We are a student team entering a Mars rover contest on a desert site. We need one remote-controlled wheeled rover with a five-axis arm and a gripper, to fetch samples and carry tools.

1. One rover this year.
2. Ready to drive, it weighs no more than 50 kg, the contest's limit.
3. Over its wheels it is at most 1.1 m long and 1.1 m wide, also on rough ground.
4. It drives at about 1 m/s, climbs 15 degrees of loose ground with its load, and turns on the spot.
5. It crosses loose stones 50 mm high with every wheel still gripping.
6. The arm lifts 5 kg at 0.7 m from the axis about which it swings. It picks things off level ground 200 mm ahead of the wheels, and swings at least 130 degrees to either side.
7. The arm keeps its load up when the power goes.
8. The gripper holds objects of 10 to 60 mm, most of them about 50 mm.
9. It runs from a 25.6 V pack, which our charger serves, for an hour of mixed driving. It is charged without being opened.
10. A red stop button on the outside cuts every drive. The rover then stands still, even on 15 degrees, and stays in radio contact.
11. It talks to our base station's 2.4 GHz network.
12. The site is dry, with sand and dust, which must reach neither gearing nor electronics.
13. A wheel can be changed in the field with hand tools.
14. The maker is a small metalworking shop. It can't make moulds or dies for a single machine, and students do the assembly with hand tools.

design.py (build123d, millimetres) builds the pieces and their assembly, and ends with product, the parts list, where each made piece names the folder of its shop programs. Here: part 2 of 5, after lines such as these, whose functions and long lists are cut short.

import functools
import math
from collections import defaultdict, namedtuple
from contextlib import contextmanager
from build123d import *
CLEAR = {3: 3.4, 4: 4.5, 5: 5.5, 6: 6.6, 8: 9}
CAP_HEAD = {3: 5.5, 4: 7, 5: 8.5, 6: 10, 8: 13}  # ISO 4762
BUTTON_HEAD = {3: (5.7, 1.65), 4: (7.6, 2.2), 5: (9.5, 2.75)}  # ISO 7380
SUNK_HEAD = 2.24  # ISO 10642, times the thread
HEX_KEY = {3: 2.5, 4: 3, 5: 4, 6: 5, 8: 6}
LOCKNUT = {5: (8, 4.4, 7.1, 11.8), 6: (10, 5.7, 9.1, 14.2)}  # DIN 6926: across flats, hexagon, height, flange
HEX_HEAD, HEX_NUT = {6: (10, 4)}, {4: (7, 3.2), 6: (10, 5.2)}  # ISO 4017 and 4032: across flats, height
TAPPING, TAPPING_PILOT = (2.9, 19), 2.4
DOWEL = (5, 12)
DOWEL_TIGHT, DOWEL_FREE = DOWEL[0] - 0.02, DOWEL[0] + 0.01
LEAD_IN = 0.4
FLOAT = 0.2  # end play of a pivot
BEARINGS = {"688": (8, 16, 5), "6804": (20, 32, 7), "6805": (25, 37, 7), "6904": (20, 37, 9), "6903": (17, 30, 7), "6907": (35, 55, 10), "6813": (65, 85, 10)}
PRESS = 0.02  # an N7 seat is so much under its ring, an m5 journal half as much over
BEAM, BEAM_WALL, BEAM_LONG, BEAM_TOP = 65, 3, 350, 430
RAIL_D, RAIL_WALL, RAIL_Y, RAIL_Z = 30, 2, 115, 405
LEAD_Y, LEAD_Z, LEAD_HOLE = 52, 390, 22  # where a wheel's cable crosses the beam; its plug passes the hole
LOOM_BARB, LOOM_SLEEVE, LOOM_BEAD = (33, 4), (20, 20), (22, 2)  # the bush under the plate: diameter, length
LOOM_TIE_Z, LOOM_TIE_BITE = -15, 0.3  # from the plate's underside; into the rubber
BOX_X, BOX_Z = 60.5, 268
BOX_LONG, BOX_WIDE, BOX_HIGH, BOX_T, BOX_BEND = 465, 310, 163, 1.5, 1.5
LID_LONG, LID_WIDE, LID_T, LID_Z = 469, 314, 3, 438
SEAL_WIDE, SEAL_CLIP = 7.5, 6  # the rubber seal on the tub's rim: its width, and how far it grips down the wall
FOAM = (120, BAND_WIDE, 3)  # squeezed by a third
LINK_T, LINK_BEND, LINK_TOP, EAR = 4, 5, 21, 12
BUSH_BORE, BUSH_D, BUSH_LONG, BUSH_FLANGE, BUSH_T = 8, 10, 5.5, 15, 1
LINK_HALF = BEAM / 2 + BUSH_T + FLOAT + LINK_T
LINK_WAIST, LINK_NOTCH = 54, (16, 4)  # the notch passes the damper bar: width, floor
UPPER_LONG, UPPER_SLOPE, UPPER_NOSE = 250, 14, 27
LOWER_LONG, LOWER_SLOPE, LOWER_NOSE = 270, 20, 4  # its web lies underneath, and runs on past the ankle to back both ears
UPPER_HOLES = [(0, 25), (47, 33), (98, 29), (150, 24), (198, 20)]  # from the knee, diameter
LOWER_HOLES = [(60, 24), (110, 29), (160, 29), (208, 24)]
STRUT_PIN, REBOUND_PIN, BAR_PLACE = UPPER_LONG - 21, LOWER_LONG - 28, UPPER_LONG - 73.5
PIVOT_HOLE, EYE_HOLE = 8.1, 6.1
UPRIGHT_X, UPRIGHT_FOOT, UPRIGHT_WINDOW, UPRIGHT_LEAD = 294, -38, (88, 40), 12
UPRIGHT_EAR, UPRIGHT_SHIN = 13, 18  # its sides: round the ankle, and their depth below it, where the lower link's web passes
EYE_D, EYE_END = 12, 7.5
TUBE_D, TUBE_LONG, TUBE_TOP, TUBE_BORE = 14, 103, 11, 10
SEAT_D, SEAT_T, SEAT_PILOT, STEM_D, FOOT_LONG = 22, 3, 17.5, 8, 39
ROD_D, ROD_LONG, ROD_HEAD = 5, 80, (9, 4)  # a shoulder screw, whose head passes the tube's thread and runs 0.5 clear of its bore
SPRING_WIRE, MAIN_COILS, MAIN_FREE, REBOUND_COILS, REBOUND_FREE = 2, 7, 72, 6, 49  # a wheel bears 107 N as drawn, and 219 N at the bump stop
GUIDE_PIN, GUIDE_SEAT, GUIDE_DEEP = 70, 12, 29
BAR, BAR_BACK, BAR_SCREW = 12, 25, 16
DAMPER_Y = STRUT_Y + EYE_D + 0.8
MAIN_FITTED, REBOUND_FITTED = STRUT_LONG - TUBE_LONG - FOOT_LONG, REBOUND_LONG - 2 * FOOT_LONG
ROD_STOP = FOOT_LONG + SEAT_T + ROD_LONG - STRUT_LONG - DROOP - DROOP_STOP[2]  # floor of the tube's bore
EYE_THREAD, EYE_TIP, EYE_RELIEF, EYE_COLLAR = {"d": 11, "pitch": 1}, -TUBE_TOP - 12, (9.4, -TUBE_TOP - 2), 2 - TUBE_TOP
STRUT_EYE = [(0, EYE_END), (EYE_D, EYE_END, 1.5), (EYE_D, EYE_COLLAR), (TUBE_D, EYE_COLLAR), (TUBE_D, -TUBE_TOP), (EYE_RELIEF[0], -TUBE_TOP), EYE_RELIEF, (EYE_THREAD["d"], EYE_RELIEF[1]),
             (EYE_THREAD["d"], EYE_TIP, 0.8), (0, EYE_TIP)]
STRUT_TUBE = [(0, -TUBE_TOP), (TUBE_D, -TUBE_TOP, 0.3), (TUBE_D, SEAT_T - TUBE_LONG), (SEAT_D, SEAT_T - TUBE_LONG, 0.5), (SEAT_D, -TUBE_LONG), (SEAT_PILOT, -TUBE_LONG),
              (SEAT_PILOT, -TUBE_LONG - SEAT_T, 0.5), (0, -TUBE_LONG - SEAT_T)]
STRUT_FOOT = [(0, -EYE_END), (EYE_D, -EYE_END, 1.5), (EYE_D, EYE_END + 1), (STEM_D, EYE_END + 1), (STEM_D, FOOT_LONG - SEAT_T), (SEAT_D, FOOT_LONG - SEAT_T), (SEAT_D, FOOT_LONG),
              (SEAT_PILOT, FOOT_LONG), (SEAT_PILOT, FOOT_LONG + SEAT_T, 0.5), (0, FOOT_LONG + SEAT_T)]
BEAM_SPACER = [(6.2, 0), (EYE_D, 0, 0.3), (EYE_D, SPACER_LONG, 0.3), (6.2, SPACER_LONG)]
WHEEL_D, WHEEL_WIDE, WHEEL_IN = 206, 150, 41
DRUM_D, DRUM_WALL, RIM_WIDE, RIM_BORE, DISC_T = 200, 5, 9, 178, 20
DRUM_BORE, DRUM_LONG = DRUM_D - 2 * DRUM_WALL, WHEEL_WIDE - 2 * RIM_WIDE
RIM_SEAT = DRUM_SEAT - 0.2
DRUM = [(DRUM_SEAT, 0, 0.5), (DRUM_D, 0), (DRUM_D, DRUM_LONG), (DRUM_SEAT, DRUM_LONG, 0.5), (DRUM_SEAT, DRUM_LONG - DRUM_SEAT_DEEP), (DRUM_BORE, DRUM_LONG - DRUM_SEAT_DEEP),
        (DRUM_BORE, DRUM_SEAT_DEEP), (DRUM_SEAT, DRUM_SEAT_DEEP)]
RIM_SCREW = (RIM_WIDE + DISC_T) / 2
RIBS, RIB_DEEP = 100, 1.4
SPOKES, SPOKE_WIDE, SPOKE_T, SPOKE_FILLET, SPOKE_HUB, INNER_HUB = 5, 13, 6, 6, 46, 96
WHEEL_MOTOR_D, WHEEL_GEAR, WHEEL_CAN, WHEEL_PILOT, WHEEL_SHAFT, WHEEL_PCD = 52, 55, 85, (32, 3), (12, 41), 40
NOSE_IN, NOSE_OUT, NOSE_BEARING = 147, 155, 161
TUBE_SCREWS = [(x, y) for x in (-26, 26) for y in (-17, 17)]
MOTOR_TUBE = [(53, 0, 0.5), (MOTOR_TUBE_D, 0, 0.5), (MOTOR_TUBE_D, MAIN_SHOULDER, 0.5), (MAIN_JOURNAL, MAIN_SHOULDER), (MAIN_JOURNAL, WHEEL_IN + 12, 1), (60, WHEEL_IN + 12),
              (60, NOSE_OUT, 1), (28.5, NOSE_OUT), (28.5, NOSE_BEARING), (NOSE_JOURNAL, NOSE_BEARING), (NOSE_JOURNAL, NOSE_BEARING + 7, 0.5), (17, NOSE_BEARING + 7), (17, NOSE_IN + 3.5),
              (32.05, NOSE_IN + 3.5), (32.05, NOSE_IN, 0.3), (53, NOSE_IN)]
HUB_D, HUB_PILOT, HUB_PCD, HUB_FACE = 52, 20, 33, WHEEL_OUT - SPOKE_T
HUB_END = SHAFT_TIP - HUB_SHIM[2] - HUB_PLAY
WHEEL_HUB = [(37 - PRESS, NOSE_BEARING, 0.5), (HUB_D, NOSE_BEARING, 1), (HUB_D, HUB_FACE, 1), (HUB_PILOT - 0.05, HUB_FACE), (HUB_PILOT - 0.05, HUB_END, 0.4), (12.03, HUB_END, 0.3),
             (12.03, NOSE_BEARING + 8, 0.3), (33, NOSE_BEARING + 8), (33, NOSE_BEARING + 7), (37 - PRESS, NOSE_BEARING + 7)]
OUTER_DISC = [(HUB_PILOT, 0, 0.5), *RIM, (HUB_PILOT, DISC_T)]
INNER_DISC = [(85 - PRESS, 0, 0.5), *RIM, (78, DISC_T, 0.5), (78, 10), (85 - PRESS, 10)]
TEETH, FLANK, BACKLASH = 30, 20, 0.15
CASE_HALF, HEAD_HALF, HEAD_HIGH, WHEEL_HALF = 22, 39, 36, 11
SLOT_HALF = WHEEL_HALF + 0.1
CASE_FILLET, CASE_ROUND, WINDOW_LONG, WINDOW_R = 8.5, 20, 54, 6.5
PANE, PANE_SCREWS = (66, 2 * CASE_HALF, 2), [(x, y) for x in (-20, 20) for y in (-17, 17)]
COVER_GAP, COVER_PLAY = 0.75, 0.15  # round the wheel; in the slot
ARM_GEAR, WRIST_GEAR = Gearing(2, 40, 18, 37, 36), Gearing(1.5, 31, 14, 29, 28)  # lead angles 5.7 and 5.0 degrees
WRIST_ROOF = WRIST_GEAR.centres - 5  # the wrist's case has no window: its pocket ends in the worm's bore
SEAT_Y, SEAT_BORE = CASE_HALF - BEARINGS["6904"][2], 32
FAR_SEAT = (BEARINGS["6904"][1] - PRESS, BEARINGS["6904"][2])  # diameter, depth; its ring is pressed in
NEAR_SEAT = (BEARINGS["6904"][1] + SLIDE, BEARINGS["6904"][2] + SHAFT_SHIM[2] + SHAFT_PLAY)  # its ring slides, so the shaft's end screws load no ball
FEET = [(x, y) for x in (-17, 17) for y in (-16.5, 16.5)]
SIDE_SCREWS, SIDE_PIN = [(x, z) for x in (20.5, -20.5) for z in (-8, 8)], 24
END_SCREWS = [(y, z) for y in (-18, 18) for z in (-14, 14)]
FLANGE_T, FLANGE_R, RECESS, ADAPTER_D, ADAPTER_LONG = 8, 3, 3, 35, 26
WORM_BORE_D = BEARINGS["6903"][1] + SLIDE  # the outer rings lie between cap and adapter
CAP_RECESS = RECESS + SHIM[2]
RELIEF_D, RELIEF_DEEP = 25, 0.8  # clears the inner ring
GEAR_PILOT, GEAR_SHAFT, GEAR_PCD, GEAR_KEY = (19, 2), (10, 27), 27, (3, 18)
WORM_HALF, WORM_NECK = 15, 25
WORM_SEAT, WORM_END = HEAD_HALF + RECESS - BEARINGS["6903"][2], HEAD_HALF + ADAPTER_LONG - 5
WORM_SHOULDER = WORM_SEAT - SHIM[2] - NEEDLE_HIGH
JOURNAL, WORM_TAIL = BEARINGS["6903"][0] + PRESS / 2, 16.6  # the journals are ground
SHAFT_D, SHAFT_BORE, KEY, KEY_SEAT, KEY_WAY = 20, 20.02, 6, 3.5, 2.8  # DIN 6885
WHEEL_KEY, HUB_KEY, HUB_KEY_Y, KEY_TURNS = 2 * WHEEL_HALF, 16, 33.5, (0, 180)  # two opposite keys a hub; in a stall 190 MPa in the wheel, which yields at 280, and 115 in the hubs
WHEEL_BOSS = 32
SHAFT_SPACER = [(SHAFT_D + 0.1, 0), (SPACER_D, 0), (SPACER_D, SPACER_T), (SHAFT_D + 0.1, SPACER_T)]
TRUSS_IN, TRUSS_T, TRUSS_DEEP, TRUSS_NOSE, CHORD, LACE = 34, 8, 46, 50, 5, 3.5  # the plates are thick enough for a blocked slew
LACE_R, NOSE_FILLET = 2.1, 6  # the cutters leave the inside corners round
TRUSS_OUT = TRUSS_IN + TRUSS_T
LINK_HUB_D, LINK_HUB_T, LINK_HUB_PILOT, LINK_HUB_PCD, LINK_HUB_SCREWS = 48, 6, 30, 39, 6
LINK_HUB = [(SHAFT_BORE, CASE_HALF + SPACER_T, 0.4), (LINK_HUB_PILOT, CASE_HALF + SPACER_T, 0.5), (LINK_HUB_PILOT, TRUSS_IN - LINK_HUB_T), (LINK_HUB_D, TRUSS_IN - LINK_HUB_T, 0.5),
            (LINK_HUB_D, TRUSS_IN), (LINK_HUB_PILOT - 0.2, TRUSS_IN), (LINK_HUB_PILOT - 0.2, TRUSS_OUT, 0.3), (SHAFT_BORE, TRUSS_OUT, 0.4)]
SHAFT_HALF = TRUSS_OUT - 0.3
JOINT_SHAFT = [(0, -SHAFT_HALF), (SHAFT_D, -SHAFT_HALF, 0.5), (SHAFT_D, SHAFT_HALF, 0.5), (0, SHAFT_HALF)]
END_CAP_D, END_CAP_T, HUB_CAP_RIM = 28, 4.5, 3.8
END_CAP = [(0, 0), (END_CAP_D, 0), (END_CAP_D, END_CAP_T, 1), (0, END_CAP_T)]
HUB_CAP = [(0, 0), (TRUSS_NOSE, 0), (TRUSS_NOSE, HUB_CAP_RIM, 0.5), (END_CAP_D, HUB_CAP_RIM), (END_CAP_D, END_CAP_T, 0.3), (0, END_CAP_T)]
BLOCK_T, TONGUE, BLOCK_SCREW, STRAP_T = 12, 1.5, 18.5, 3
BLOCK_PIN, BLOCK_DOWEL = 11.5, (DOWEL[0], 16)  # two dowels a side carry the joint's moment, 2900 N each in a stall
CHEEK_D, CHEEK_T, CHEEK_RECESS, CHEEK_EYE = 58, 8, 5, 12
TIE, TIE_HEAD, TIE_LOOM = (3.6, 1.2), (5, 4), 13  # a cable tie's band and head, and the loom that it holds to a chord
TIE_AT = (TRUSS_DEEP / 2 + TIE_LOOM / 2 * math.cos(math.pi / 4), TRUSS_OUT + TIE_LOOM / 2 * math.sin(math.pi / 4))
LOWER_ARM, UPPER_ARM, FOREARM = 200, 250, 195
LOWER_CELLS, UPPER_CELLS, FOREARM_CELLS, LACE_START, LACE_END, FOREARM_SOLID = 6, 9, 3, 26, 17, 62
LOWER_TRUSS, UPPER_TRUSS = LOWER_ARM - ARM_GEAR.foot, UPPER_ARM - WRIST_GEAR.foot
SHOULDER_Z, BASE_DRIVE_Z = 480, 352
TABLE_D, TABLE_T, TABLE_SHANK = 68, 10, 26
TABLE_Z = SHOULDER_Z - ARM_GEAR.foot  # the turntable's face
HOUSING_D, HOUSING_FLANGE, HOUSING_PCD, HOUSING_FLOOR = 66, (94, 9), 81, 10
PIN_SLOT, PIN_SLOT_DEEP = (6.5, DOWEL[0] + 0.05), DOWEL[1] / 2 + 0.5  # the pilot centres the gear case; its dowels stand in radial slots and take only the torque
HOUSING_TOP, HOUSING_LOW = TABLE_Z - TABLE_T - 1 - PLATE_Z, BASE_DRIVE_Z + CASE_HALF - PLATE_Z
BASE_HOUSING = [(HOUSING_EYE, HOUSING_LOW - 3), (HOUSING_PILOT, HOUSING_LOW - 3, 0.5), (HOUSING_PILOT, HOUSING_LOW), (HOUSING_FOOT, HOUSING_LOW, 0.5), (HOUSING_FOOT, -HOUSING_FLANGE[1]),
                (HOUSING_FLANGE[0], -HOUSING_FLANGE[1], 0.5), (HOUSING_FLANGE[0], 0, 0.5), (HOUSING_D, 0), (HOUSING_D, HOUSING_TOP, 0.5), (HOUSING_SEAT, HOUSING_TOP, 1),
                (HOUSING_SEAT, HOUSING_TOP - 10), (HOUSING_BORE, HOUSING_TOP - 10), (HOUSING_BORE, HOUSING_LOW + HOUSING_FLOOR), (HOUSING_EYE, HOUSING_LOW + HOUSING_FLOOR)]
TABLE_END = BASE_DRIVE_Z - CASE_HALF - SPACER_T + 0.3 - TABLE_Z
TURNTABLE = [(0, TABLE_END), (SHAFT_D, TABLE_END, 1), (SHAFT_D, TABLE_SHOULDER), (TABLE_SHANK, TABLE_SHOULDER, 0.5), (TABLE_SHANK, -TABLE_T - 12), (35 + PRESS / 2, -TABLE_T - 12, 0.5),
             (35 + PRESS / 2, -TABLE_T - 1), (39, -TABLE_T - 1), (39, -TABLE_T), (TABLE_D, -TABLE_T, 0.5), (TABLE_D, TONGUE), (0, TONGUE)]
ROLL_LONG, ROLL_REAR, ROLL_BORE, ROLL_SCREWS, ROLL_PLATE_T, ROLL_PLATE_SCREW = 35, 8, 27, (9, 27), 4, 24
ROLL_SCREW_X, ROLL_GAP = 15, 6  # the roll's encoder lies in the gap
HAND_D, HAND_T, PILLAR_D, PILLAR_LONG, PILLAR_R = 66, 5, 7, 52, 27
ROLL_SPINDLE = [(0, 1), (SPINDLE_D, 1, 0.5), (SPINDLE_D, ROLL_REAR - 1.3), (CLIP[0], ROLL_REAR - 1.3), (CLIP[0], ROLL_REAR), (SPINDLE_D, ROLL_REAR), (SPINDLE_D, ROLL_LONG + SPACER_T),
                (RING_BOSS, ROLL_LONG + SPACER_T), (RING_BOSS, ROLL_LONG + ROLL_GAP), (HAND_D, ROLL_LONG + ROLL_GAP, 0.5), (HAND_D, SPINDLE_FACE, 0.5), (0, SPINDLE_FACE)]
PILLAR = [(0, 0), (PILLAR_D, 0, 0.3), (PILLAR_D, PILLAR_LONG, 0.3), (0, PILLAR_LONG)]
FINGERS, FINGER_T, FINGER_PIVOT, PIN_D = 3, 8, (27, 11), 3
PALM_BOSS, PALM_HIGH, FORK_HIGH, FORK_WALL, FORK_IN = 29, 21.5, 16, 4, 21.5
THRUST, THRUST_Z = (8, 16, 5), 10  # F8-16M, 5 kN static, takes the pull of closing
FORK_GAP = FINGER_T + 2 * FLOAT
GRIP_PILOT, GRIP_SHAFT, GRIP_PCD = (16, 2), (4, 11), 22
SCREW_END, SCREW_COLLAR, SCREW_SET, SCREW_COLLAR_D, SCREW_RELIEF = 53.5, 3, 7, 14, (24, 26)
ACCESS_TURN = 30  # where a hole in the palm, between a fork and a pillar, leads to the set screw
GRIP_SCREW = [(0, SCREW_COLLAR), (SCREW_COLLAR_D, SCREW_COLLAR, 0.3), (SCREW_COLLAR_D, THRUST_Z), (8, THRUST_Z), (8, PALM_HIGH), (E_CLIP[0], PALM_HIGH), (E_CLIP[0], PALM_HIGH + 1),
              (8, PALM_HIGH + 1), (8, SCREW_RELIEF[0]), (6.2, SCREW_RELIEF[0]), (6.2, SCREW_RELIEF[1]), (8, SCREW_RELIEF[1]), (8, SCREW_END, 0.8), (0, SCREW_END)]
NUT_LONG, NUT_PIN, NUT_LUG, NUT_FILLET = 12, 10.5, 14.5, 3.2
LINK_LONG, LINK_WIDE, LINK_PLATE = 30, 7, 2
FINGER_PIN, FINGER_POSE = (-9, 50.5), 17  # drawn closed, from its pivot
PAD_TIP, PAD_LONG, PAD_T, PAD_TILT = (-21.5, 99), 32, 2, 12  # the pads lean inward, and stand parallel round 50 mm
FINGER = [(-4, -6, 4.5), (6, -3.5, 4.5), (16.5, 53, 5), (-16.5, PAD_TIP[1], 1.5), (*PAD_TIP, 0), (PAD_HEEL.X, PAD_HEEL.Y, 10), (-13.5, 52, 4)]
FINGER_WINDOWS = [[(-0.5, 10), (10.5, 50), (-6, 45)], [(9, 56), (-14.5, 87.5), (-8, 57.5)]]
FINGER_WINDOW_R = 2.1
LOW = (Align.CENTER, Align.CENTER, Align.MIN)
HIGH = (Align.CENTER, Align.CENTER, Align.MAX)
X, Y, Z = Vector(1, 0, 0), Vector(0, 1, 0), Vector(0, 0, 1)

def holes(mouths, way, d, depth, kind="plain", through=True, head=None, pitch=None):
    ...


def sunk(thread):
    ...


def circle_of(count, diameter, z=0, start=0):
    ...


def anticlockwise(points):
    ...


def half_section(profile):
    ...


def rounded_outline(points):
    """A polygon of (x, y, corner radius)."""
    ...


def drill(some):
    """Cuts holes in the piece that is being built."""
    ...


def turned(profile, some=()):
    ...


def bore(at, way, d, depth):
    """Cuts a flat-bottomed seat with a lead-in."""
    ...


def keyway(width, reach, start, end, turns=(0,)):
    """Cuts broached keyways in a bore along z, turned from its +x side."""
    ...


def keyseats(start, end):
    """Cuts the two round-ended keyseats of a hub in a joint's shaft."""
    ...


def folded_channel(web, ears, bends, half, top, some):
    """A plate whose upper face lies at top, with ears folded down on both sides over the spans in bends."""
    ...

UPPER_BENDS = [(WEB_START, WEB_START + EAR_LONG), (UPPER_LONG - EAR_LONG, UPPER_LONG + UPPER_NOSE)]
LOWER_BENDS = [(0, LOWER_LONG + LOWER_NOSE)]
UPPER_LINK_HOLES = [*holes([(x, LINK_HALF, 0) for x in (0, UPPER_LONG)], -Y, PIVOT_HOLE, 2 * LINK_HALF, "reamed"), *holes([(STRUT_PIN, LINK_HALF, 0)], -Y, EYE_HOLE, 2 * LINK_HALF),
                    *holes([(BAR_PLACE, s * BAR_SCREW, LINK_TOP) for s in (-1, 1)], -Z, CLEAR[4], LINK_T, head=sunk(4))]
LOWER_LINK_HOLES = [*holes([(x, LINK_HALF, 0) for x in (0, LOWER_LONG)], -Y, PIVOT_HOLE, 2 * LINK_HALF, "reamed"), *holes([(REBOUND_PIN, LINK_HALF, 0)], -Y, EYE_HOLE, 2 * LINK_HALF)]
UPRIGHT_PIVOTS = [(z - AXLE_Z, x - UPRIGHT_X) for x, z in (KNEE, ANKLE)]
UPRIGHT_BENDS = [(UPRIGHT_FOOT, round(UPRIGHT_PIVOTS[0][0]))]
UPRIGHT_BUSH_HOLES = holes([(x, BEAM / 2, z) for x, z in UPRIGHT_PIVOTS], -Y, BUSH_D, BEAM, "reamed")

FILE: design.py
UPRIGHT_FACE_HOLES = [*holes([(x, y, 0) for x, y in TUBE_SCREWS], -Z, CLEAR[4], LINK_T), *holes([(UPRIGHT_LEAD, 0, 0)], -Z, LEAD_HOLE, LINK_T)]
UPRIGHT_WINDOW_HOLE = holes([(UPRIGHT_WINDOW[0], 0, 0)], -Z, UPRIGHT_WINDOW[1], LINK_T)
BAR_END = DAMPER_Y - EYE_D / 2 - FLOAT
BAR_HOLES = [*holes([(0, s * BAR_SCREW, BAR / 2) for s in (-1, 1)], -Z, 4, BAR, "tapped"), *holes([(0, BAR_END, 0)], -Y, 5, 12, "tapped", False)]
EYE_HOLES = holes([(0, EYE_D / 2, 0)], -Y, EYE_HOLE, EYE_D, "reamed")
KNEE_EYE_HOLES = holes([(0, EYE_D / 2, 0)], -Y, PIVOT_HOLE, EYE_D, "reamed")
TUBE_BORES = [*holes([(0, 0, -TUBE_TOP)], -Z, TUBE_BORE, -ROD_STOP - TUBE_TOP, "flat", False), *holes([(0, 0, -TUBE_TOP)], -Z, EYE_THREAD["d"], 14, "tapped", pitch=EYE_THREAD["pitch"]),
              *holes([(0, 0, -TUBE_LONG - SEAT_T)], Z, ROD_D + 0.05, TUBE_LONG + SEAT_T + ROD_STOP, "reamed")]
FOOT_BORE = holes([(0, 0, FOOT_LONG + SEAT_T)], -Z, 4, 10, "tapped", False)
REBOUND_FOOT_BORE = holes([(0, 0, FOOT_LONG + SEAT_T)], -Z, ROD_D - 0.02, GUIDE_SEAT, "reamed", False)
REBOUND_HEAD_BORE = holes([(0, 0, FOOT_LONG + SEAT_T)], -Z, ROD_D + 0.05, GUIDE_DEEP, "reamed", False)


def link_web(bends, pivot, cut_outs):
    with BuildSketch() as web:
        with Locations((bends[0][0], 0)):
            Rectangle(bends[-1][1] - bends[0][0], LINK_WAIST, align=(Align.MIN, Align.CENTER))
        for start, end in bends:
            with Locations((start, 0)):
                Rectangle(end - start, 2 * (LINK_HALF - LINK_T - LINK_BEND), align=(Align.MIN, Align.CENTER))
        for back, d in cut_outs:
            with Locations((pivot - back, 0)):
                Circle(d / 2, mode=Mode.SUBTRACT)
    return web.sketch


def link_side(end, end_radius, notch=None):
    """A side runs unbroken from pivot to pivot, on their line; its upper corner is square where a bend ends."""
    with BuildSketch() as side:
        add(rounded_outline([(-EAR, EAR, EAR - 1), (-EAR, -EAR, EAR - 1), (end, -EAR, EAR - 1), (end, EAR, end_radius)]))
        if notch:
            with Locations((notch, LINK_NOTCH[1])):
                RectangleRounded(LINK_NOTCH[0], 2 * EAR, 2, align=(Align.CENTER, Align.MIN), mode=Mode.SUBTRACT)
    return side.sketch


def upper_link_flats():
    return link_web(UPPER_BENDS, UPPER_LONG, UPPER_HOLES), link_side(UPPER_BENDS[1][1], 0, BAR_PLACE)


def lower_link_flats():
    return link_web(LOWER_BENDS, LOWER_LONG, LOWER_HOLES), link_side(LOWER_LONG + EAR, EAR - LOWER_NOSE - 1)


def upright_flats():
    (kx, kz), (ax, az) = UPRIGHT_PIVOTS
    (foot, top), reach = UPRIGHT_BENDS[0], LINK_T + LINK_BEND
    with BuildSketch() as web:
        with Locations((foot, 0)):
            Rectangle(top - foot, BEAM - 2 * reach, align=(Align.MIN, Align.CENTER))
    knee = [(kx + EAR, kz + 6, 10), (kx + EAR, kz - EAR, 11), (kx - 20, kz - EAR, 20)]
    ankle = [(ax + 30, az - UPRIGHT_EAR, 20), (ax - UPRIGHT_EAR, az - UPRIGHT_EAR, UPRIGHT_EAR - 1), (ax - UPRIGHT_EAR, -UPRIGHT_SHIN, 3)]
    return web.sketch, rounded_outline([(foot, -reach, 0), (top, -reach, 0), *knee, *ankle, (foot, -UPRIGHT_SHIN, 5)])


def make_upper_link():
    return folded_channel(*upper_link_flats(), UPPER_BENDS, LINK_HALF, LINK_TOP, UPPER_LINK_HOLES)


def make_lower_link():
    return folded_channel(*lower_link_flats(), LOWER_BENDS, LINK_HALF, LINK_TOP, LOWER_LINK_HOLES)


def make_upright():
    return folded_channel(*upright_flats(), UPRIGHT_BENDS, BEAM / 2, 0, UPRIGHT_BUSH_HOLES + UPRIGHT_FACE_HOLES + UPRIGHT_WINDOW_HOLE)


def make_damper_bar():
    with BuildPart() as bar:
        with Locations((0, -BAR_BACK, 0)):
            Box(BAR, BAR_BACK + BAR_END, BAR, align=(Align.CENTER, Align.MIN, Align.CENTER))
        drill(BAR_HOLES)
    return bar.part


def make_strut_eye():
    return turned(STRUT_EYE, EYE_HOLES)


def make_strut_tube():
    return turned(STRUT_TUBE, TUBE_BORES)


def make_strut_foot():
    return turned(STRUT_FOOT, EYE_HOLES + FOOT_BORE)


def make_rebound_foot():
    return turned(STRUT_FOOT, EYE_HOLES + REBOUND_FOOT_BORE)


def make_rebound_head():
    return turned(STRUT_FOOT, KNEE_EYE_HOLES + REBOUND_HEAD_BORE)


def make_beam_spacer():
    return turned(BEAM_SPACER)


def ring(inside, outside, high):
    with BuildPart() as part:
        with BuildSketch():
            Circle(outside / 2)
            Circle(inside / 2, mode=Mode.SUBTRACT)
        extrude(amount=high)
    return part.part


def make_main_spring():
    return ring(SEAT_D - 2 * SPRING_WIRE, SEAT_D, MAIN_FITTED)


def make_rebound_spring():
    return ring(SEAT_D - 2 * SPRING_WIRE, SEAT_D, REBOUND_FITTED)


# ---------------------------------------------------------------- wheels
TUBE_END_HOLES = holes([(x, y, 0) for x, y in TUBE_SCREWS], Z, 4, 12, "tapped", False)
TUBE_NOSE_HOLES = holes(circle_of(4, WHEEL_PCD, NOSE_OUT, 45), -Z, CLEAR[5], NOSE_OUT - NOSE_IN)
HUB_HOLES = holes(circle_of(SPOKES, HUB_PCD, HUB_FACE, 180), -Z, 4, 10, "tapped", False)
HUB_KEYWAY = (4, 7.8, NOSE_BEARING + 8, HUB_END)
RIM_HOLES = [holes([at], -Vector(at[0], at[1]).normalized(), 4, (RIM_SEAT - RIM_BORE) / 2 + 0.2, "tapped")[0] for at in circle_of(SPOKES, RIM_SEAT, RIM_SCREW)]
DISC_HOLES = holes(circle_of(SPOKES, HUB_PCD, 0), Z, CLEAR[4], SPOKE_T, head=sunk(4))
DRUM_HOLES = [holes([at], -Vector(at[0], at[1]).normalized(), CLEAR[4], DRUM_WALL + 0.2, head=(9.4, 0))[0]
              for z in (RIM_SCREW - RIM_WIDE, DRUM_LONG - RIM_SCREW + RIM_WIDE) for at in circle_of(SPOKES, DRUM_D, z)]


def make_motor_tube():
    return turned(MOTOR_TUBE, TUBE_END_HOLES + TUBE_NOSE_HOLES)


def make_wheel_hub():
    with BuildPart() as hub:
        revolve(half_section(WHEEL_HUB), Axis.Z)
        keyway(*HUB_KEYWAY)
        drill(HUB_HOLES)
    return hub.part


def spoke_windows(hub):
    with BuildSketch() as windows:
        Circle(RIM_BORE / 2)
        Circle(hub / 2, mode=Mode.SUBTRACT)
        with PolarLocations(0, SPOKES):
            Rectangle(WHEEL_D / 2, SPOKE_WIDE, align=(Align.MIN, Align.CENTER), mode=Mode.SUBTRACT)
        fillet([v for v in windows.vertices() if abs(v.Y) > 1], SPOKE_FILLET)
    return windows.sketch


def disc_dish(hub):
    with BuildSketch() as dish:
        Circle(RIM_BORE / 2)
        if hub:
            Circle(hub / 2, mode=Mode.SUBTRACT)
    return dish.sketch


def wheel_disc(profile, hub, boss, some):
    with BuildPart() as disc:
        revolve(half_section(profile), Axis.Z)
        extrude(Pos(0, 0, SPOKE_T) * disc_dish(boss), DISC_T, mode=Mode.SUBTRACT)
        extrude(spoke_windows(hub), SPOKE_T, mode=Mode.SUBTRACT)
        drill(RIM_HOLES + some)
    return disc.part


def make_outer_disc():
    return wheel_disc(OUTER_DISC, SPOKE_HUB, 0, DISC_HOLES)


def make_inner_disc():
    return wheel_disc(INNER_DISC, INNER_HUB, INNER_HUB, [])


def make_drum():
    return turned(DRUM, DRUM_HOLES)


# ---------------------------------------------------------------- worm drive
CASE_MOUNT_HOLES = holes([(x, -CASE_HALF, z) for x, z in SIDE_SCREWS], Y, 4, 7.1, "tapped", False)
CASE_PIN_HOLES = holes([(0, -CASE_HALF, s * SIDE_PIN) for s in (-1, 1)], Y, DOWEL_TIGHT, DOWEL[1] / 2, "reamed", False)
CASE_READER_HOLES = holes([(x, CASE_HALF, z) for x, z in SIDE_SCREWS[:2]], -Y, 4, 6.5, "tapped", False)
CASE_PANE_HOLES = holes([(x, y, ARM_GEAR.top) for x, y in PANE_SCREWS], -Z, 3, 7, "tapped", False)
FLANGE_HOLES = holes([(z, y, FLANGE_T) for y, z in END_SCREWS], -Z, CLEAR[4], FLANGE_T)
ADAPTER_HOLES = holes(circle_of(4, GEAR_PCD, 0, 45), Z, CLEAR[3], ADAPTER_LONG, head=(6, RECESS + 3.5))
MOTOR_KEYWAY_DEEP, MOTOR_KEYWAY_REACH, MOTOR_BORE_DEEP = 15, 6.4, 23
KEYWAY_RELIEF = (13.6, 6)  # the groove into which the keyway's tool and its chips run out: diameter, width
WORM_BORE = holes([(0, 0, WORM_END)], -Z, GEAR_SHAFT[0] + 0.02, MOTOR_BORE_DEEP, "reamed", False)
SHAFT_END_HOLES = [h for s in (-1, 1) for h in holes([(0, 0, s * SHAFT_HALF)], Z * -s, 5, 13, "tapped", False)]
WHEEL_KEYSEAT = (-WHEEL_HALF, WHEEL_HALF + KEY / 2)  # its key leads with a round end
HUB_KEYSEAT = (HUB_KEY_Y - HUB_KEY / 2 - KEY / 2, SHAFT_HALF + KEY)  # runs out at the shaft's end
SHAFT_KEYSEATS = [(-HUB_KEYSEAT[1], -HUB_KEYSEAT[0]), WHEEL_KEYSEAT, HUB_KEYSEAT]
LINK_HUB_HOLES = holes(circle_of(LINK_HUB_SCREWS, LINK_HUB_PCD, TRUSS_IN, 180 / LINK_HUB_SCREWS), -Z, 4, LINK_HUB_T, "tapped")
LINK_HUB_PINS = holes(circle_of(2, LINK_HUB_PCD, TRUSS_IN), -Z, DOWEL_TIGHT, LINK_HUB_T, "reamed")  # carry the torque into the plate, 1700 N each in a stall
END_CAP_HOLE = holes([(0, 0, END_CAP_T)], -Z, CLEAR[5], END_CAP_T, head=sunk(5))
HUB_CAP_POCKETS = holes([(h.at.X, h.at.Y, 0) for h in LINK_HUB_HOLES], Z, 8.2, 2.5, "flat", False)  # over the heads of the hub's screws


def motor_keyway(hole):
    """Cuts the keyway of a motor's blind bore along z, and the groove at its end."""
    end = hole.at + hole.way * MOTOR_KEYWAY_DEEP
    keyway(GEAR_KEY[0], MOTOR_KEYWAY_REACH, *sorted((hole.at.Z, end.Z)))
    with Locations(end + hole.way * KEYWAY_RELIEF[1] / 2):
        Cylinder(KEYWAY_RELIEF[0] / 2, KEYWAY_RELIEF[1], mode=Mode.SUBTRACT)


def case_foot_holes(gear):
    return holes([(x, y, -gear.foot) for x, y in FEET], Z, 5, 11, "tapped", False)


def case_end_holes(gear, s):
    return holes([(s * HEAD_HALF, y, gear.centres + z) for y, z in END_SCREWS], X * -s, 4, 10, "tapped", False)


def case_cover_holes(gear):
    z = gear.low - 4
    x = math.sqrt((gear.rim / 2 + COVER_GAP + 4) ** 2 - z**2)
    return holes([(s * x, -CASE_HALF, z) for s in (-1, 1)], Y, CLEAR[3], CASE_HALF - SLOT_HALF)


def case_outline(gear):
    side = [(TRUSS_DEEP / 2, -gear.foot, 0), (gear.side, -gear.side / 3, CASE_ROUND), (gear.side, gear.low - 9, CASE_FILLET), (HEAD_HALF, gear.low, 0), (HEAD_HALF, gear.top, 0)]
    return rounded_outline(side + [(-x, z, r) for x, z, r in side[::-1]])


def case_window():
    with BuildSketch() as window:
        RectangleRounded(WINDOW_LONG, 2 * SLOT_HALF, WINDOW_R)
    return window.sketch


def gear_case(gear, window_top, some):
    """The wheel goes in through the slot, and the worm through its bore."""
    with BuildPart() as case:
        extrude(Plane.XZ.location * case_outline(gear), CASE_HALF, both=True)
        with Locations((0, 0, gear.low)):
            Box(2 * HEAD_HALF, 2 * SLOT_HALF, gear.low + gear.foot, align=HIGH, mode=Mode.SUBTRACT)
        extrude(Pos(0, 0, gear.low) * case_window(), window_top - gear.low, mode=Mode.SUBTRACT)
        Cylinder(SEAT_BORE / 2, 2 * CASE_HALF, rotation=(90, 0, 0), mode=Mode.SUBTRACT)
        for s, seat in ((-1, NEAR_SEAT), (1, FAR_SEAT)):
            bore((0, s * CASE_HALF, 0), Y * -s, *seat)
        bore((HEAD_HALF, 0, gear.centres), -X, WORM_BORE_D, 2 * HEAD_HALF)
        drill(case_foot_holes(gear) + case_cover_holes(gear) + CASE_READER_HOLES + case_end_holes(gear, -1) + case_end_holes(gear, 1) + some)
    return case.part


def make_gear_case():
    return gear_case(ARM_GEAR, ARM_GEAR.top, CASE_MOUNT_HOLES + CASE_PIN_HOLES + CASE_PANE_HOLES)


def make_wrist_case():
    return gear_case(WRIST_GEAR, WRIST_ROOF, [])


def gear_cover(gear):
    """Shuts the slot round the wheel against sand and fingers, keeps the grease in, and cradles the wheel until its shaft is in."""
    half, floor = SLOT_HALF - COVER_PLAY, TONGUE + COVER_PLAY - gear.foot
    with BuildPart() as cover:
        with BuildSketch(Plane.XZ):
            add(case_outline(gear))
            with Locations((0, floor)):
                Rectangle(2 * HEAD_HALF, gear.low - COVER_PLAY - floor, align=(Align.CENTER, Align.MIN), mode=Mode.INTERSECT)
            Circle(gear.rim / 2 + COVER_GAP, mode=Mode.SUBTRACT)
        extrude(amount=half, both=True)
        drill(holes([(h.at.X, -half, h.at.Z) for h in case_cover_holes(gear)], Y, TAPPING_PILOT, 2 * half))
    return cover.part


def make_gear_cover():
    return gear_cover(ARM_GEAR)


def make_wrist_cover():
    return gear_cover(WRIST_GEAR)


def make_case_pane():
    """Shuts the window through which the worm is greased."""
    with BuildPart() as pane:
        with BuildSketch():
            RectangleRounded(*PANE[:2], FLANGE_R)
            with Locations(*PANE_SCREWS):
                Circle(CLEAR[3] / 2, mode=Mode.SUBTRACT)
        extrude(amount=PANE[2])
    return pane.part


def end_flange():
    with BuildSketch() as flange:
        RectangleRounded(HEAD_HIGH, 2 * CASE_HALF, FLANGE_R)
    return flange.sketch


def make_worm_cap():
    with BuildPart() as cap:
        extrude(end_flange(), FLANGE_T)
        bore((0, 0, 0), Z, BEARINGS["6903"][1] + 0.05, CAP_RECESS)
        Cylinder(RELIEF_D / 2, CAP_RECESS + RELIEF_DEEP, align=LOW, mode=Mode.SUBTRACT)
        drill(FLANGE_HOLES)
    return cap.part


def make_motor_adapter():
    with BuildPart() as adapter:
        extrude(end_flange(), FLANGE_T)
        Cylinder(ADAPTER_D / 2, ADAPTER_LONG, align=LOW)
        bore((0, 0, 0), Z, BEARINGS["6903"][1] + 0.05, RECESS)
        Cylinder(RELIEF_D / 2, RECESS + RELIEF_DEEP, align=LOW, mode=Mode.SUBTRACT)
        bore((0, 0, ADAPTER_LONG), -Z, GEAR_PILOT[0] + 0.05, ADAPTER_LONG)
        drill(FLANGE_HOLES + ADAPTER_HOLES)
    return adapter.part


def worm_profile(gear):
    neck, end = round(gear.root - 0.4, 1), WORM_SEAT + BEARINGS["6903"][2]
    half = [(gear.crest, WORM_HALF), (neck, WORM_HALF), (neck, WORM_NECK), (gear.crest, WORM_NECK), (gear.crest, WORM_SHOULDER), (JOURNAL, WORM_SHOULDER)]
    return [(0, -end), (JOURNAL, -end, 0.5), *[(d, -z) for d, z in half[::-1]], *half, (JOURNAL, end + 0.5), (WORM_TAIL, end + 1.5), (WORM_TAIL, WORM_END, 0.5), (0, WORM_END)]


def worm_turns(gear):
    """The turns of the groove on each side of the middle."""
    return math.ceil(WORM_HALF / gear.lead + 0.5)


def worm_shaft(gear):
    """Single start, right hand; the groove's middle passes +x at z = 0."""
    root, crest, half = gear.root / 2, gear.crest / 2 + 0.2, gear.groove / 2
    flank = (crest - root) * math.tan(math.radians(FLANK))
    with BuildPart() as turn:
        with BuildLine() as path:
            Helix(gear.lead, gear.lead, gear.worm_d / 2)
        with BuildSketch(Plane.XZ):
            Polygon((root, -half), (crest, -half - flank), (crest, half + flank), (root, half), align=None)
        sweep(path=path.line, is_frenet=True)
    with BuildPart() as shaft:
        revolve(half_section(worm_profile(gear)), Axis.Z)
        for k in range(-worm_turns(gear), worm_turns(gear)):
            with Locations((0, 0, k * gear.lead)):
                add(turn.part, mode=Mode.SUBTRACT)
        drill(WORM_BORE)
        motor_keyway(WORM_BORE[0])
    return shaft.part


def make_worm():
    return worm_shaft(ARM_GEAR)


def make_wrist_worm():
    return worm_shaft(WRIST_GEAR)

def tooth_gap(gear, z):
    """What a hob of the worm's form sweeps out of the wheel in the plane z; the gap lies on +x."""
    hob, pitch = gear.crest / 2 + 0.2 * gear.module, gear.wheel_d / 2
    root, tip = gear.centres - math.sqrt(hob**2 - z**2) + 0.02, gear.rim / 2 + 0.3
    flanks = [], []
    for radius in (root + (tip - root) * share for share in (0, 0.1, 0.25, 0.5, 0.75, 1)):
        swept = []
        for angle in (k / 500 for k in range(-300, 301)):
            y = gear.centres - radius * math.cos(angle)
            if math.hypot(y, z) <= hob:
                along = radius * math.sin(angle) - gear.lead * math.atan2(z, y) / math.tau
                half = gear.lead / 4 + BACKLASH / 2 + (gear.worm_d / 2 - math.hypot(y, z)) * math.tan(math.radians(FLANK))
                swept += [angle - (along + s * half) / pitch for s in (-1, 1)]
        for flank, angle in zip(flanks, (min(swept), max(swept))):
            flank.append((radius * math.cos(angle), radius * math.sin(angle)))
    with BuildSketch(Plane.XY.offset(z)) as gap:
        with BuildLine():
            Spline(*flanks[0])
            Line(flanks[0][-1], flanks[1][-1])
            Spline(*flanks[1][::-1])
            Line(flanks[1][0], flanks[0][0])
        make_face()
    return gap.sketch


def worm_wheel(gear):
    """Throated, so that it meets the worm along a line; a tooth stands on +x."""
    with BuildPart() as gap:
        loft([tooth_gap(gear, (gear.face / 2 + 0.1) * k / 3) for k in range(-3, 4)])
    with BuildPart() as wheel:
        Cylinder(gear.rim / 2, gear.face)
        Torus(gear.centres, gear.worm_d / 2 - gear.module, mode=Mode.SUBTRACT)
        with PolarLocations(0, TEETH, 180 / TEETH):
            add(gap.part, mode=Mode.SUBTRACT)
        Cylinder(WHEEL_BOSS / 2, 2 * WHEEL_HALF)
        for s in (-1, 1):
            bore((0, 0, s * WHEEL_HALF), Z * -s, SHAFT_BORE, WHEEL_HALF + 1)
        keyway(KEY, SHAFT_D / 2 + KEY_WAY, -WHEEL_HALF, WHEEL_HALF, KEY_TURNS)
    return wheel.part


def make_joint_shaft():
    with BuildPart() as shaft:
        revolve(half_section(JOINT_SHAFT), Axis.Z)
        for seat in SHAFT_KEYSEATS:
            keyseats(*seat)
        drill(SHAFT_END_HOLES)
    return shaft.part


def make_shaft_spacer():
    return turned(SHAFT_SPACER)


def make_link_hub():
    with BuildPart() as hub:
        revolve(half_section(LINK_HUB), Axis.Z)
        keyway(KEY, SHAFT_D / 2 + KEY_WAY, CASE_HALF, TRUSS_OUT, KEY_TURNS)
        drill(LINK_HUB_HOLES + LINK_HUB_PINS)
    return hub.part


def make_end_cap():
    return turned(END_CAP, END_CAP_HOLE)


def make_hub_cap():
    return turned(HUB_CAP, END_CAP_HOLE + HUB_CAP_POCKETS)


# ---------------------------------------------------------------- arm
HOUSING_FLANGE_HOLES = holes(circle_of(6, HOUSING_PCD), -Z, 5, HOUSING_FLANGE[1], "tapped")
HOUSING_FLOOR_HOLES = holes([(z, x, HOUSING_LOW) for x, z in SIDE_SCREWS], Z, CLEAR[4], HOUSING_FLOOR)
TABLE_HOLES = holes([(x, y, -TABLE_T - 1) for x, y in FEET], Z, CLEAR[5], TABLE_T + 1, head=(9.5, 6.5))
TABLE_END_HOLE = holes([(0, 0, TABLE_END)], Z, 5, 13, "tapped", False)
TABLE_KEY_Z = BASE_DRIVE_Z - TABLE_Z
TABLE_KEYSEAT = tuple(TABLE_KEY_Z + z for z in WHEEL_KEYSEAT)
TONGUE_WIDE = 2 * SLOT_HALF - 0.1
BLOCK_HOLES = holes([(x, y, -BLOCK_T) for x, y in FEET], Z, CLEAR[5], BLOCK_T, head=(9.5, 5.5))
BLOCK_SIDE_HOLES = [h for s in (-1, 1) for h in holes([(k * BLOCK_SCREW, s * TRUSS_IN, -BLOCK_T / 2) for k in (-1, 1)], Y * -s, 4, 10.1, "tapped", False)]
BLOCK_PIN_HOLES = [h for s in (-1, 1) for h in holes([(k * BLOCK_PIN, s * TRUSS_IN, -BLOCK_T / 2) for k in (-1, 1)], Y * -s, DOWEL_TIGHT, BLOCK_DOWEL[1] - TRUSS_T + 0.5, "reamed", False)]
CHEEK_HOLES = holes([(k * BLOCK_SCREW, -ARM_GEAR.foot - BLOCK_T / 2, CHEEK_T) for k in (-1, 1)], -Z, CLEAR[4], CHEEK_T)
STRAP_HOLE = holes([(UPPER_TRUSS - BLOCK_T / 2, 0, TRUSS_T)], -Z, 4, TRUSS_T, "tapped")
CHEEK_EYE_HOLE = holes([(0, 0, CHEEK_T)], -Z, CHEEK_EYE, CHEEK_T)
ROLL_SIDE_HOLES = [h for s in (-1, 1) for h in holes([(k * ROLL_SCREW_X, s * TRUSS_IN, z) for k in (-1, 1) for z in ROLL_SCREWS], Y * -s, 4, 10, "tapped", False)]
ROLL_REAR_HOLES = holes([(0, s * ROLL_PLATE_SCREW, 0) for s in (-1, 1)], Z, 4, 10, "tapped", False)
ROLL_READER_HOLES = holes([(-y, x, ROLL_LONG) for x, y in SIDE_SCREWS[:2]], -Z, 4, 6.5, "tapped", False)
ROLL_PLATE_HOLES = holes(circle_of(4, GEAR_PCD, 0, 45), -Z, CLEAR[3], ROLL_PLATE_T, head=sunk(3))
SPINDLE_BORE = holes([(0, 0, ROLL_SPINDLE[0][1])], Z, GEAR_SHAFT[0] + 0.02, MOTOR_BORE_DEEP, "reamed", False)
SPINDLE_HOLES = holes(circle_of(FINGERS, 2 * PILLAR_R, ROLL_LONG + ROLL_GAP, 180 / FINGERS), Z, CLEAR[4], HAND_T, head=sunk(4))
PILLAR_HOLES = [*holes([(0, 0, 0)], Z, 4, 9, "tapped", False), *holes([(0, 0, PILLAR_LONG)], -Z, 4, 9, "tapped", False)]


def pin_slots():
    with BuildSketch() as slots:
        with PolarLocations(SIDE_PIN, 2):
            SlotOverall(*PIN_SLOT)
    return slots.sketch


def make_base_housing():
    with BuildPart() as housing:
        revolve(half_section(BASE_HOUSING), Axis.Z)
        extrude(Pos(0, 0, HOUSING_LOW) * pin_slots(), PIN_SLOT_DEEP, dir=Z, mode=Mode.SUBTRACT)
        rims = housing.edges(Select.LAST).filter_by_position(Axis.Z, HOUSING_LOW - 0.01, HOUSING_LOW + 0.01)
        chamfer(rims, LEAD_IN)
        drill(HOUSING_FLANGE_HOLES + HOUSING_FLOOR_HOLES)
    return housing.part


def make_turntable():
    with BuildPart() as table:
        revolve(half_section(TURNTABLE), Axis.Z)
        with GridLocations(0, TONGUE_WIDE + TABLE_D, 1, 2):  # leaves the tongue that locates the gear case
            Box(TABLE_D, TABLE_D, TONGUE, align=LOW, mode=Mode.SUBTRACT)
        keyseats(*TABLE_KEYSEAT)
        drill(TABLE_HOLES + TABLE_END_HOLE)
    return table.part


def lace_windows(start, end, cells):
    """The triangles between the chords and the diagonals of a Warren truss."""
    step, high = (end - start) / cells, TRUSS_DEEP / 2 - CHORD + LACE / 2
    node = lambda k: (start + step * min(max(k, 0), cells), high * (-1) ** k)
    with BuildSketch() as windows:
        for k in range(cells + 1):
            with BuildSketch(mode=Mode.PRIVATE) as cell:
                Polygon(*anticlockwise([node(k - 1), node(k), node(k + 1)]), align=None)
                offset(amount=-LACE / 2, kind=Kind.INTERSECTION)
                fillet(cell.vertices(), LACE_R)
            add(cell.sketch)
    return windows.sketch


def plate_outline(length, lace_end, cells, eye=None):
    with BuildSketch() as plate:
        add(rounded_outline([(0, -TRUSS_DEEP / 2, 0), (length, -TRUSS_DEEP / 2, 2), (length, TRUSS_DEEP / 2, 2), (0, TRUSS_DEEP / 2, 0)]))
        Circle(TRUSS_NOSE / 2)
        fillet(plate.vertices().filter_by_position(Axis.X, 0, TRUSS_NOSE / 2), NOSE_FILLET)
        Circle(LINK_HUB_PILOT / 2, mode=Mode.SUBTRACT)
        add(lace_windows(LACE_START, lace_end, cells), mode=Mode.SUBTRACT)
        if eye:
            with Locations((eye, 0)):
                Circle(8, mode=Mode.SUBTRACT)
    return plate.sketch


def plate_holes(screws, pins=()):
    """A plate's screw holes and its dowel holes: those of the hub, and a pair across the plate for each (x, y)."""
    spots = lambda hub, pairs: [(h.at.X, h.at.Y, TRUSS_T) for h in hub] + [(x, k * y, TRUSS_T) for x, y in pairs for k in (-1, 1)]
    return holes(spots(LINK_HUB_HOLES, screws), -Z, CLEAR[4], TRUSS_T), holes(spots(LINK_HUB_PINS, pins), -Z, DOWEL_FREE, TRUSS_T, "reamed")


def truss_holes(length):
    return plate_holes([(length - BLOCK_T / 2, BLOCK_SCREW)], [(length - BLOCK_T / 2, BLOCK_PIN)])


def forearm_holes():
    return plate_holes([(FOREARM - ROLL_LONG + z, ROLL_SCREW_X) for z in ROLL_SCREWS])


def link_plate(outline, screws, pins, tapped=()):
    with BuildPart() as plate:
        extrude(outline, TRUSS_T)
        drill([*screws, *pins, *tapped])
    return plate.part


def make_lower_truss():
    return link_plate(plate_outline(LOWER_TRUSS, LOWER_TRUSS - LACE_END, LOWER_CELLS), *truss_holes(LOWER_TRUSS))


def make_upper_truss():
    return link_plate(plate_outline(UPPER_TRUSS, UPPER_TRUSS - LACE_END, UPPER_CELLS), *truss_holes(UPPER_TRUSS), STRAP_HOLE)


def make_forearm_plate():
    return link_plate(plate_outline(FOREARM, FOREARM - FOREARM_SOLID, FOREARM_CELLS, FOREARM - FOREARM_SOLID + 14), *forearm_holes())


def make_cross_block():
    with BuildPart() as block:
        Box(TRUSS_DEEP, 2 * TRUSS_IN, BLOCK_T, align=HIGH)
        Box(TRUSS_DEEP, TONGUE_WIDE, TONGUE, align=LOW)
        drill(BLOCK_HOLES + BLOCK_SIDE_HOLES + BLOCK_PIN_HOLES)
    return block.part


def make_elbow_cheek():
    """Covers a hub of the elbow."""
    foot = -ARM_GEAR.foot - BLOCK_T
    with BuildPart() as cheek:
        with BuildSketch():
            Circle(CHEEK_D / 2)
            add(rounded_outline([(-TRUSS_DEEP / 2, foot, 3), (TRUSS_DEEP / 2, foot, 3), (CHEEK_D / 2 - 0.5, -5, 0), (0.5 - CHEEK_D / 2, -5, 0)]))
        extrude(amount=CHEEK_T)
        with Locations((0, -ARM_GEAR.foot, 0)):
            Box(2 * CHEEK_D, 2 * CHEEK_D, CHEEK_RECESS, align=(Align.CENTER, Align.MIN, Align.MIN), mode=Mode.SUBTRACT)
        drill(CHEEK_HOLES + CHEEK_EYE_HOLE)
    return cheek.part


def make_wrist_strap():
    """Lies under the screws of the wrist's cross block, and over its dowels; the middle screw holds it to the truss."""
    with BuildPart() as strap:
        with BuildSketch():
            RectangleRounded(TRUSS_DEEP, BLOCK_T, 2)
            with GridLocations(BLOCK_SCREW, 0, 3, 1):
                Circle(CLEAR[4] / 2, mode=Mode.SUBTRACT)
        extrude(amount=STRAP_T)
    return strap.part


def make_roll_block():
    _, seat, wide = BEARINGS["6804"]
    with BuildPart() as block:
        Box(TRUSS_DEEP, 2 * TRUSS_IN, ROLL_LONG, align=LOW)
        Cylinder(ROLL_BORE / 2, ROLL_LONG, align=LOW, mode=Mode.SUBTRACT)
        bore((0, 0, 0), Z, seat - PRESS, ROLL_REAR + wide)
        bore((0, 0, ROLL_LONG), -Z, seat - PRESS, wide)
        drill(ROLL_SIDE_HOLES + ROLL_REAR_HOLES + ROLL_READER_HOLES)
    return block.part


def roll_plate_outline():
    with BuildSketch() as outline:
        RectangleRounded(TRUSS_DEEP - 6, 2 * ROLL_PLATE_SCREW + 14, 8)
        Circle(GEAR_PILOT[0] / 2 + 0.1, mode=Mode.SUBTRACT)
        with GridLocations(0, 2 * ROLL_PLATE_SCREW, 1, 2):
            Circle(CLEAR[4] / 2, mode=Mode.SUBTRACT)
    return outline.sketch


def make_roll_plate():
    with BuildPart() as plate:
        extrude(roll_plate_outline(), ROLL_PLATE_T, dir=-Z)
        drill(ROLL_PLATE_HOLES)
    return plate.part


def make_roll_spindle():
    with BuildPart() as spindle:
        revolve(half_section(ROLL_SPINDLE), Axis.Z)
        drill(SPINDLE_BORE + SPINDLE_HOLES)
        motor_keyway(SPINDLE_BORE[0])
    return spindle.part


def make_pillar():
    return turned(PILLAR, PILLAR_HOLES)


# ---------------------------------------------------------------- gripper
def across_fingers(radius, z, width, d):
    """A reamed pin hole through each of the three forks or lugs."""
    turns = [360 * k / FINGERS for k in range(FINGERS)]
    return [holes([Vector(radius, width / 2, z).rotate(Axis.Z, a)], (-Y).rotate(Axis.Z, a), d, width, "reamed")[0] for a in turns]


FORK_WIDE = FORK_GAP + 2 * FORK_WALL
PALM_PILLAR_HOLES = holes(circle_of(FINGERS, 2 * PILLAR_R, HAND_T, 180 / FINGERS), -Z, CLEAR[4], HAND_T)
PALM_MOTOR_HOLES = holes(circle_of(FINGERS, GRIP_PCD, PALM_HIGH, 180 / FINGERS), -Z, CLEAR[3], PALM_HIGH)
PALM_PIN_HOLES = across_fingers(*FINGER_PIVOT, FORK_WIDE, PIN_D - 0.02)
PALM_EYE = holes([(0, 0, PALM_HIGH)], -Z, 13, PALM_HIGH)
PALM_ACCESS = holes(circle_of(1, PALM_BOSS, SCREW_SET, ACCESS_TURN), (-X).rotate(Axis.Z, ACCESS_TURN), CLEAR[3], (PALM_BOSS - THRUST[1]) / 2 + 0.5)
GRIP_SCREW_BORE = holes([(0, 0, SCREW_COLLAR)], Z, GRIP_SHAFT[0] + 0.02, 9, "reamed", False)
GRIP_SCREW_SET = holes([(SCREW_COLLAR_D / 2, 0, SCREW_SET)], -X, 3, 5.5, "tapped")
GRIP_SCREW_END = holes([(0, 0, SCREW_END)], -Z, 4, 8.5, "tapped", False)
NUT_THREAD = holes([(0, 0, NUT_LONG / 2)], -Z, 8, NUT_LONG, "tapped")
NUT_PIN_HOLES = across_fingers(NUT_PIN, 0, FINGER_T, PIN_D + 0.05)
FINGER_HOLES = holes([(0, 0, FINGER_T / 2), (*FINGER_PIN, FINGER_T / 2)], -Z, PIN_D + 0.05, FINGER_T, "reamed")
FINGER_LINK_HOLES = holes([(x, 0, LINK_PLATE) for x in (0, LINK_LONG)], -Z, PIN_D - 0.02, LINK_PLATE, "reamed")


def make_palm():
    with BuildPart() as palm:
        Cylinder(HAND_D / 2, HAND_T, align=LOW)
        with BuildSketch(Plane.XY.offset(HAND_T)):
            with PolarLocations((FORK_IN + HAND_D / 2) / 2, FINGERS):
                Rectangle(HAND_D / 2 - FORK_IN, FORK_WIDE)
                Rectangle(HAND_D, FORK_GAP, mode=Mode.SUBTRACT)
            Circle(HAND_D / 2, mode=Mode.INTERSECT)
        extrude(amount=FORK_HIGH - HAND_T)
        Cylinder(PALM_BOSS / 2, PALM_HIGH, align=LOW)
        bore((0, 0, 0), Z, THRUST[1] + 0.05, THRUST_Z + THRUST[2])
        bore((0, 0, PALM_HIGH), -Z, BEARINGS["688"][1] - PRESS / 2, BEARINGS["688"][2])
        drill(PALM_EYE + PALM_PILLAR_HOLES + PALM_MOTOR_HOLES + PALM_PIN_HOLES + PALM_ACCESS)
    return palm.part


def make_grip_screw():
    return turned(GRIP_SCREW, GRIP_SCREW_BORE + GRIP_SCREW_SET + GRIP_SCREW_END)


def make_grip_nut():
    half = FINGER_T / 2
    lug = [(NUT_LUG, -half, 1), (NUT_LUG, half, 1), (half / math.sqrt(3), half, NUT_FILLET)]
    with BuildPart() as nut:
        extrude(rounded_outline([(*tuple(Vector(x, y).rotate(Axis.Z, 360 * k / FINGERS))[:2], r) for k in range(FINGERS) for x, y, r in lug]), NUT_LONG / 2, both=True)
        drill(NUT_THREAD + NUT_PIN_HOLES)
    return nut.part


def make_finger():
    with BuildPart() as finger:
        extrude(rounded_outline(FINGER), FINGER_T / 2, both=True)
        for window in FINGER_WINDOWS:
            extrude(rounded_outline([(*p, FINGER_WINDOW_R) for p in window]), FINGER_T, both=True, mode=Mode.SUBTRACT)
        drill(FINGER_HOLES)
    return finger.part


def finger_link_outline():
    with BuildSketch() as outline:
        with Locations((LINK_LONG / 2, 0)):
            SlotCenterToCenter(LINK_LONG, LINK_WIDE)
    return outline.sketch


def make_finger_link():
    with BuildPart() as link:
        extrude(finger_link_outline(), LINK_PLATE)
        drill(FINGER_LINK_HOLES)
    return link.part


def make_pad():
    with BuildPart() as pad:
        with BuildSketch():
            RectangleRounded(PAD_LONG, FINGER_T, 0.5)
        extrude(amount=PAD_T)
    return pad.part


# ---------------------------------------------------------------- bought parts
def make_screw(standard, d, length):
    shank = [(d, -length, 0.1 * d), (0, -length)]
    if standard == "ISO4762":
        top, key, rows = d, HEX_KEY[d], [(CAP_HEAD[d], d, 0.1 * d), (CAP_HEAD[d], 0), (d, 0)]
    elif standard == "ISO7380":
        (wide, top), key = BUTTON_HEAD[d], 0.62 * d
        rows = [(0.75 * d, top), (0.8 * wide, 0.65 * top), (wide, 0.15 * top), (wide, 0), (d, 0)]
    elif standard == "ISO10642":
        top, key, rows = 0, 0.62 * d, [(SUNK_HEAD * d, 0), (d, -(SUNK_HEAD - 1) * d / 2)]
    else:
        top, key, rows = 0, d / 2, [(d, 0)]
    with BuildPart() as screw:
        revolve(half_section([(0, top), *rows, *shank]), Axis.Z)
        with BuildSketch(Plane.XY.offset(top)):
            RegularPolygon(key / 2, 6, major_radius=False)
        extrude(amount=-0.4 * d, mode=Mode.SUBTRACT)
    return screw.part


def hexagon(across, high, z=0):
    with BuildPart() as part:
        with BuildSketch(Plane.XY.offset(z)):
            RegularPolygon(across / 2, 6, major_radius=False)
        extrude(amount=high)
    return part.part


def make_bolt(d, length):
    with BuildPart() as bolt:
        add(hexagon(*HEX_HEAD[d]))
        revolve(half_section([(0, 0), (d, 0), (d, -length, 0.1 * d), (0, -length)]), Axis.Z)
    return bolt.part


def make_locknut(d):
    across, flats, high, flange = LOCKNUT[d]
    with BuildPart() as nut:
        add(hexagon(across, flats))
        revolve(half_section([(0, 0), (flange, 0), (flange, 1), (0.94 * across, 1.9), (0, 1.9)]), Axis.Z)
        revolve(half_section([(0, flats), (0.94 * across, flats), (0.94 * across, high, 0.07 * across), (0, high)]), Axis.Z)
        Cylinder(d / 2, high, align=LOW, mode=Mode.SUBTRACT)
    return nut.part


def make_shoulder_screw(d, length, head, thread, thread_long):
    with BuildPart() as screw:
        revolve(half_section([(0, head[1]), (head[0], head[1], 0.4), (head[0], 0), (d, 0), (d, -length), (thread, -length), (thread, -length - thread_long, 0.4), (0, -length - thread_long)]), Axis.Z)
        add(hexagon(0.55 * d, 2, head[1] - 2), mode=Mode.SUBTRACT)
    return screw.part


def make_tapping_screw():
    d, length = TAPPING
    return turned([(0, 2.4), (3.6, 2.4), (5.5, 1.4), (5.5, 0), (d, 0), (d, 2.3 - length), (0.6, -length), (0, -length)])


def make_dowel(d, length):
    return turned([(0, 0), (d, 0, 0.1 * d), (d, length, 0.1 * d), (0, length)])


def make_bearing_ring(size, outer):
    inside, outside, wide = BEARINGS[size]
    race, floor = (inside + share * (outside - inside) + 0.5 * outer for share in (0.32, 0.17))
    near = 0.35 * wide + 0.03 * outer  # the balls are drawn as a band on the outer ring, which runs in the inner ring's groove
    track = [(race, 0), (race, near), (floor, near), (floor, wide - near), (race, wide - near), (race, wide)]
    seat = outside if outer else inside
    return turned([(seat, 0, 0.3), *track, (seat, wide, 0.3)])


def make_tread():
    rib = [(WHEEL_D - 2 * RIB_DEEP, -0.45), (WHEEL_D, -0.28), (WHEEL_D, 0.28), (WHEEL_D - 2 * RIB_DEEP, 0.45)]  # diameter, share of a pitch
    with BuildPart() as tread:  # a strip whose ends butt; drawn as a closed ring
        with BuildSketch():
            Polygon(*[circle_of(1, d, 0, 360 * (k + share) / RIBS)[0][:2] for k in range(RIBS) for d, share in rib], align=None)
            Circle(DRUM_D / 2, mode=Mode.SUBTRACT)
        extrude(amount=DRUM_LONG)
    return tread.part


def make_bush():
    return turned([(BUSH_BORE + 0.05, BUSH_T), (BUSH_FLANGE, BUSH_T), (BUSH_FLANGE, 0), (BUSH_D, 0), (BUSH_D, BUSH_T - BUSH_LONG, 0.4), (BUSH_BORE + 0.05, BUSH_T - BUSH_LONG)])


def make_tube_plug():
    inside = RAIL_D - 2 * RAIL_WALL  # its ribs are 27 across when free; drawn as a plain shank
    return turned([(0, 3), (RAIL_D, 3, 1.5), (RAIL_D, 0), (inside, 0), (inside, -11, 1), (inside - 4, -11), (inside - 4, 0), (0, 0)])


def make_foam():
    with BuildPart() as foam:
        Box(*FOAM, align=HIGH)
    return foam.part


def make_lid_seal():
    """Grips the tub's rim, which lies on z = 0; drawn as the lid squeezes it, and without its hollow."""
    lip = (SEAL_WIDE - BOX_T) / 2
    with BuildPart() as seal:
        with BuildSketch(Plane.XY.offset(-SEAL_CLIP)):
            RectangleRounded(BOX_LONG + 2 * lip, BOX_WIDE + 2 * lip, lip)
            Rectangle(BOX_LONG - 2 * (BOX_T + lip), BOX_WIDE - 2 * (BOX_T + lip), mode=Mode.SUBTRACT)
        extrude(amount=SEAL_CLIP + LID_Z - BOX_Z - BOX_HIGH)
        with BuildSketch(Plane.XY.offset(-SEAL_CLIP)):
            Rectangle(BOX_LONG, BOX_WIDE)
            Rectangle(BOX_LONG - 2 * BOX_T, BOX_WIDE - 2 * BOX_T, mode=Mode.SUBTRACT)
        extrude(amount=SEAL_CLIP, mode=Mode.SUBTRACT)
    return seal.part


def make_cable_tie():
    """Drawn tight round a chord of the far truss and the loom."""
    wide, thick = TIE
    with BuildSketch() as held:
        with Locations((TRUSS_DEEP / 2, TRUSS_OUT)):
            Rectangle(CHORD, TRUSS_T, align=(Align.MAX, Align.MAX))
        with Locations(TIE_AT):
            RegularPolygon(TIE_LOOM / 2, 12, major_radius=False)
        make_hull()
    with BuildPart() as tie:
        with BuildSketch():
            offset(held.sketch, thick)
            with Locations((TIE_AT[0], TIE_AT[1] + TIE_LOOM / 2)):
                Rectangle(*TIE_HEAD, align=(Align.CENTER, Align.MIN))
            add(held.sketch, mode=Mode.SUBTRACT)
        extrude(amount=wide / 2, both=True)
    return tie.part


def make_loom_tie():
    """Drawn tight round the bush's sleeve, which it closes on the loom."""
    (wide, thick), r = TIE, LOOM_SLEEVE[0] / 2 - LOOM_TIE_BITE
    with BuildPart() as tie:
        with BuildSketch():
            Circle(r + thick)
            with Locations((0, r)):
                Rectangle(*TIE_HEAD, align=(Align.CENTER, Align.MIN))
            Circle(r, mode=Mode.SUBTRACT)
        extrude(amount=wide / 2, both=True)
    return tie.part
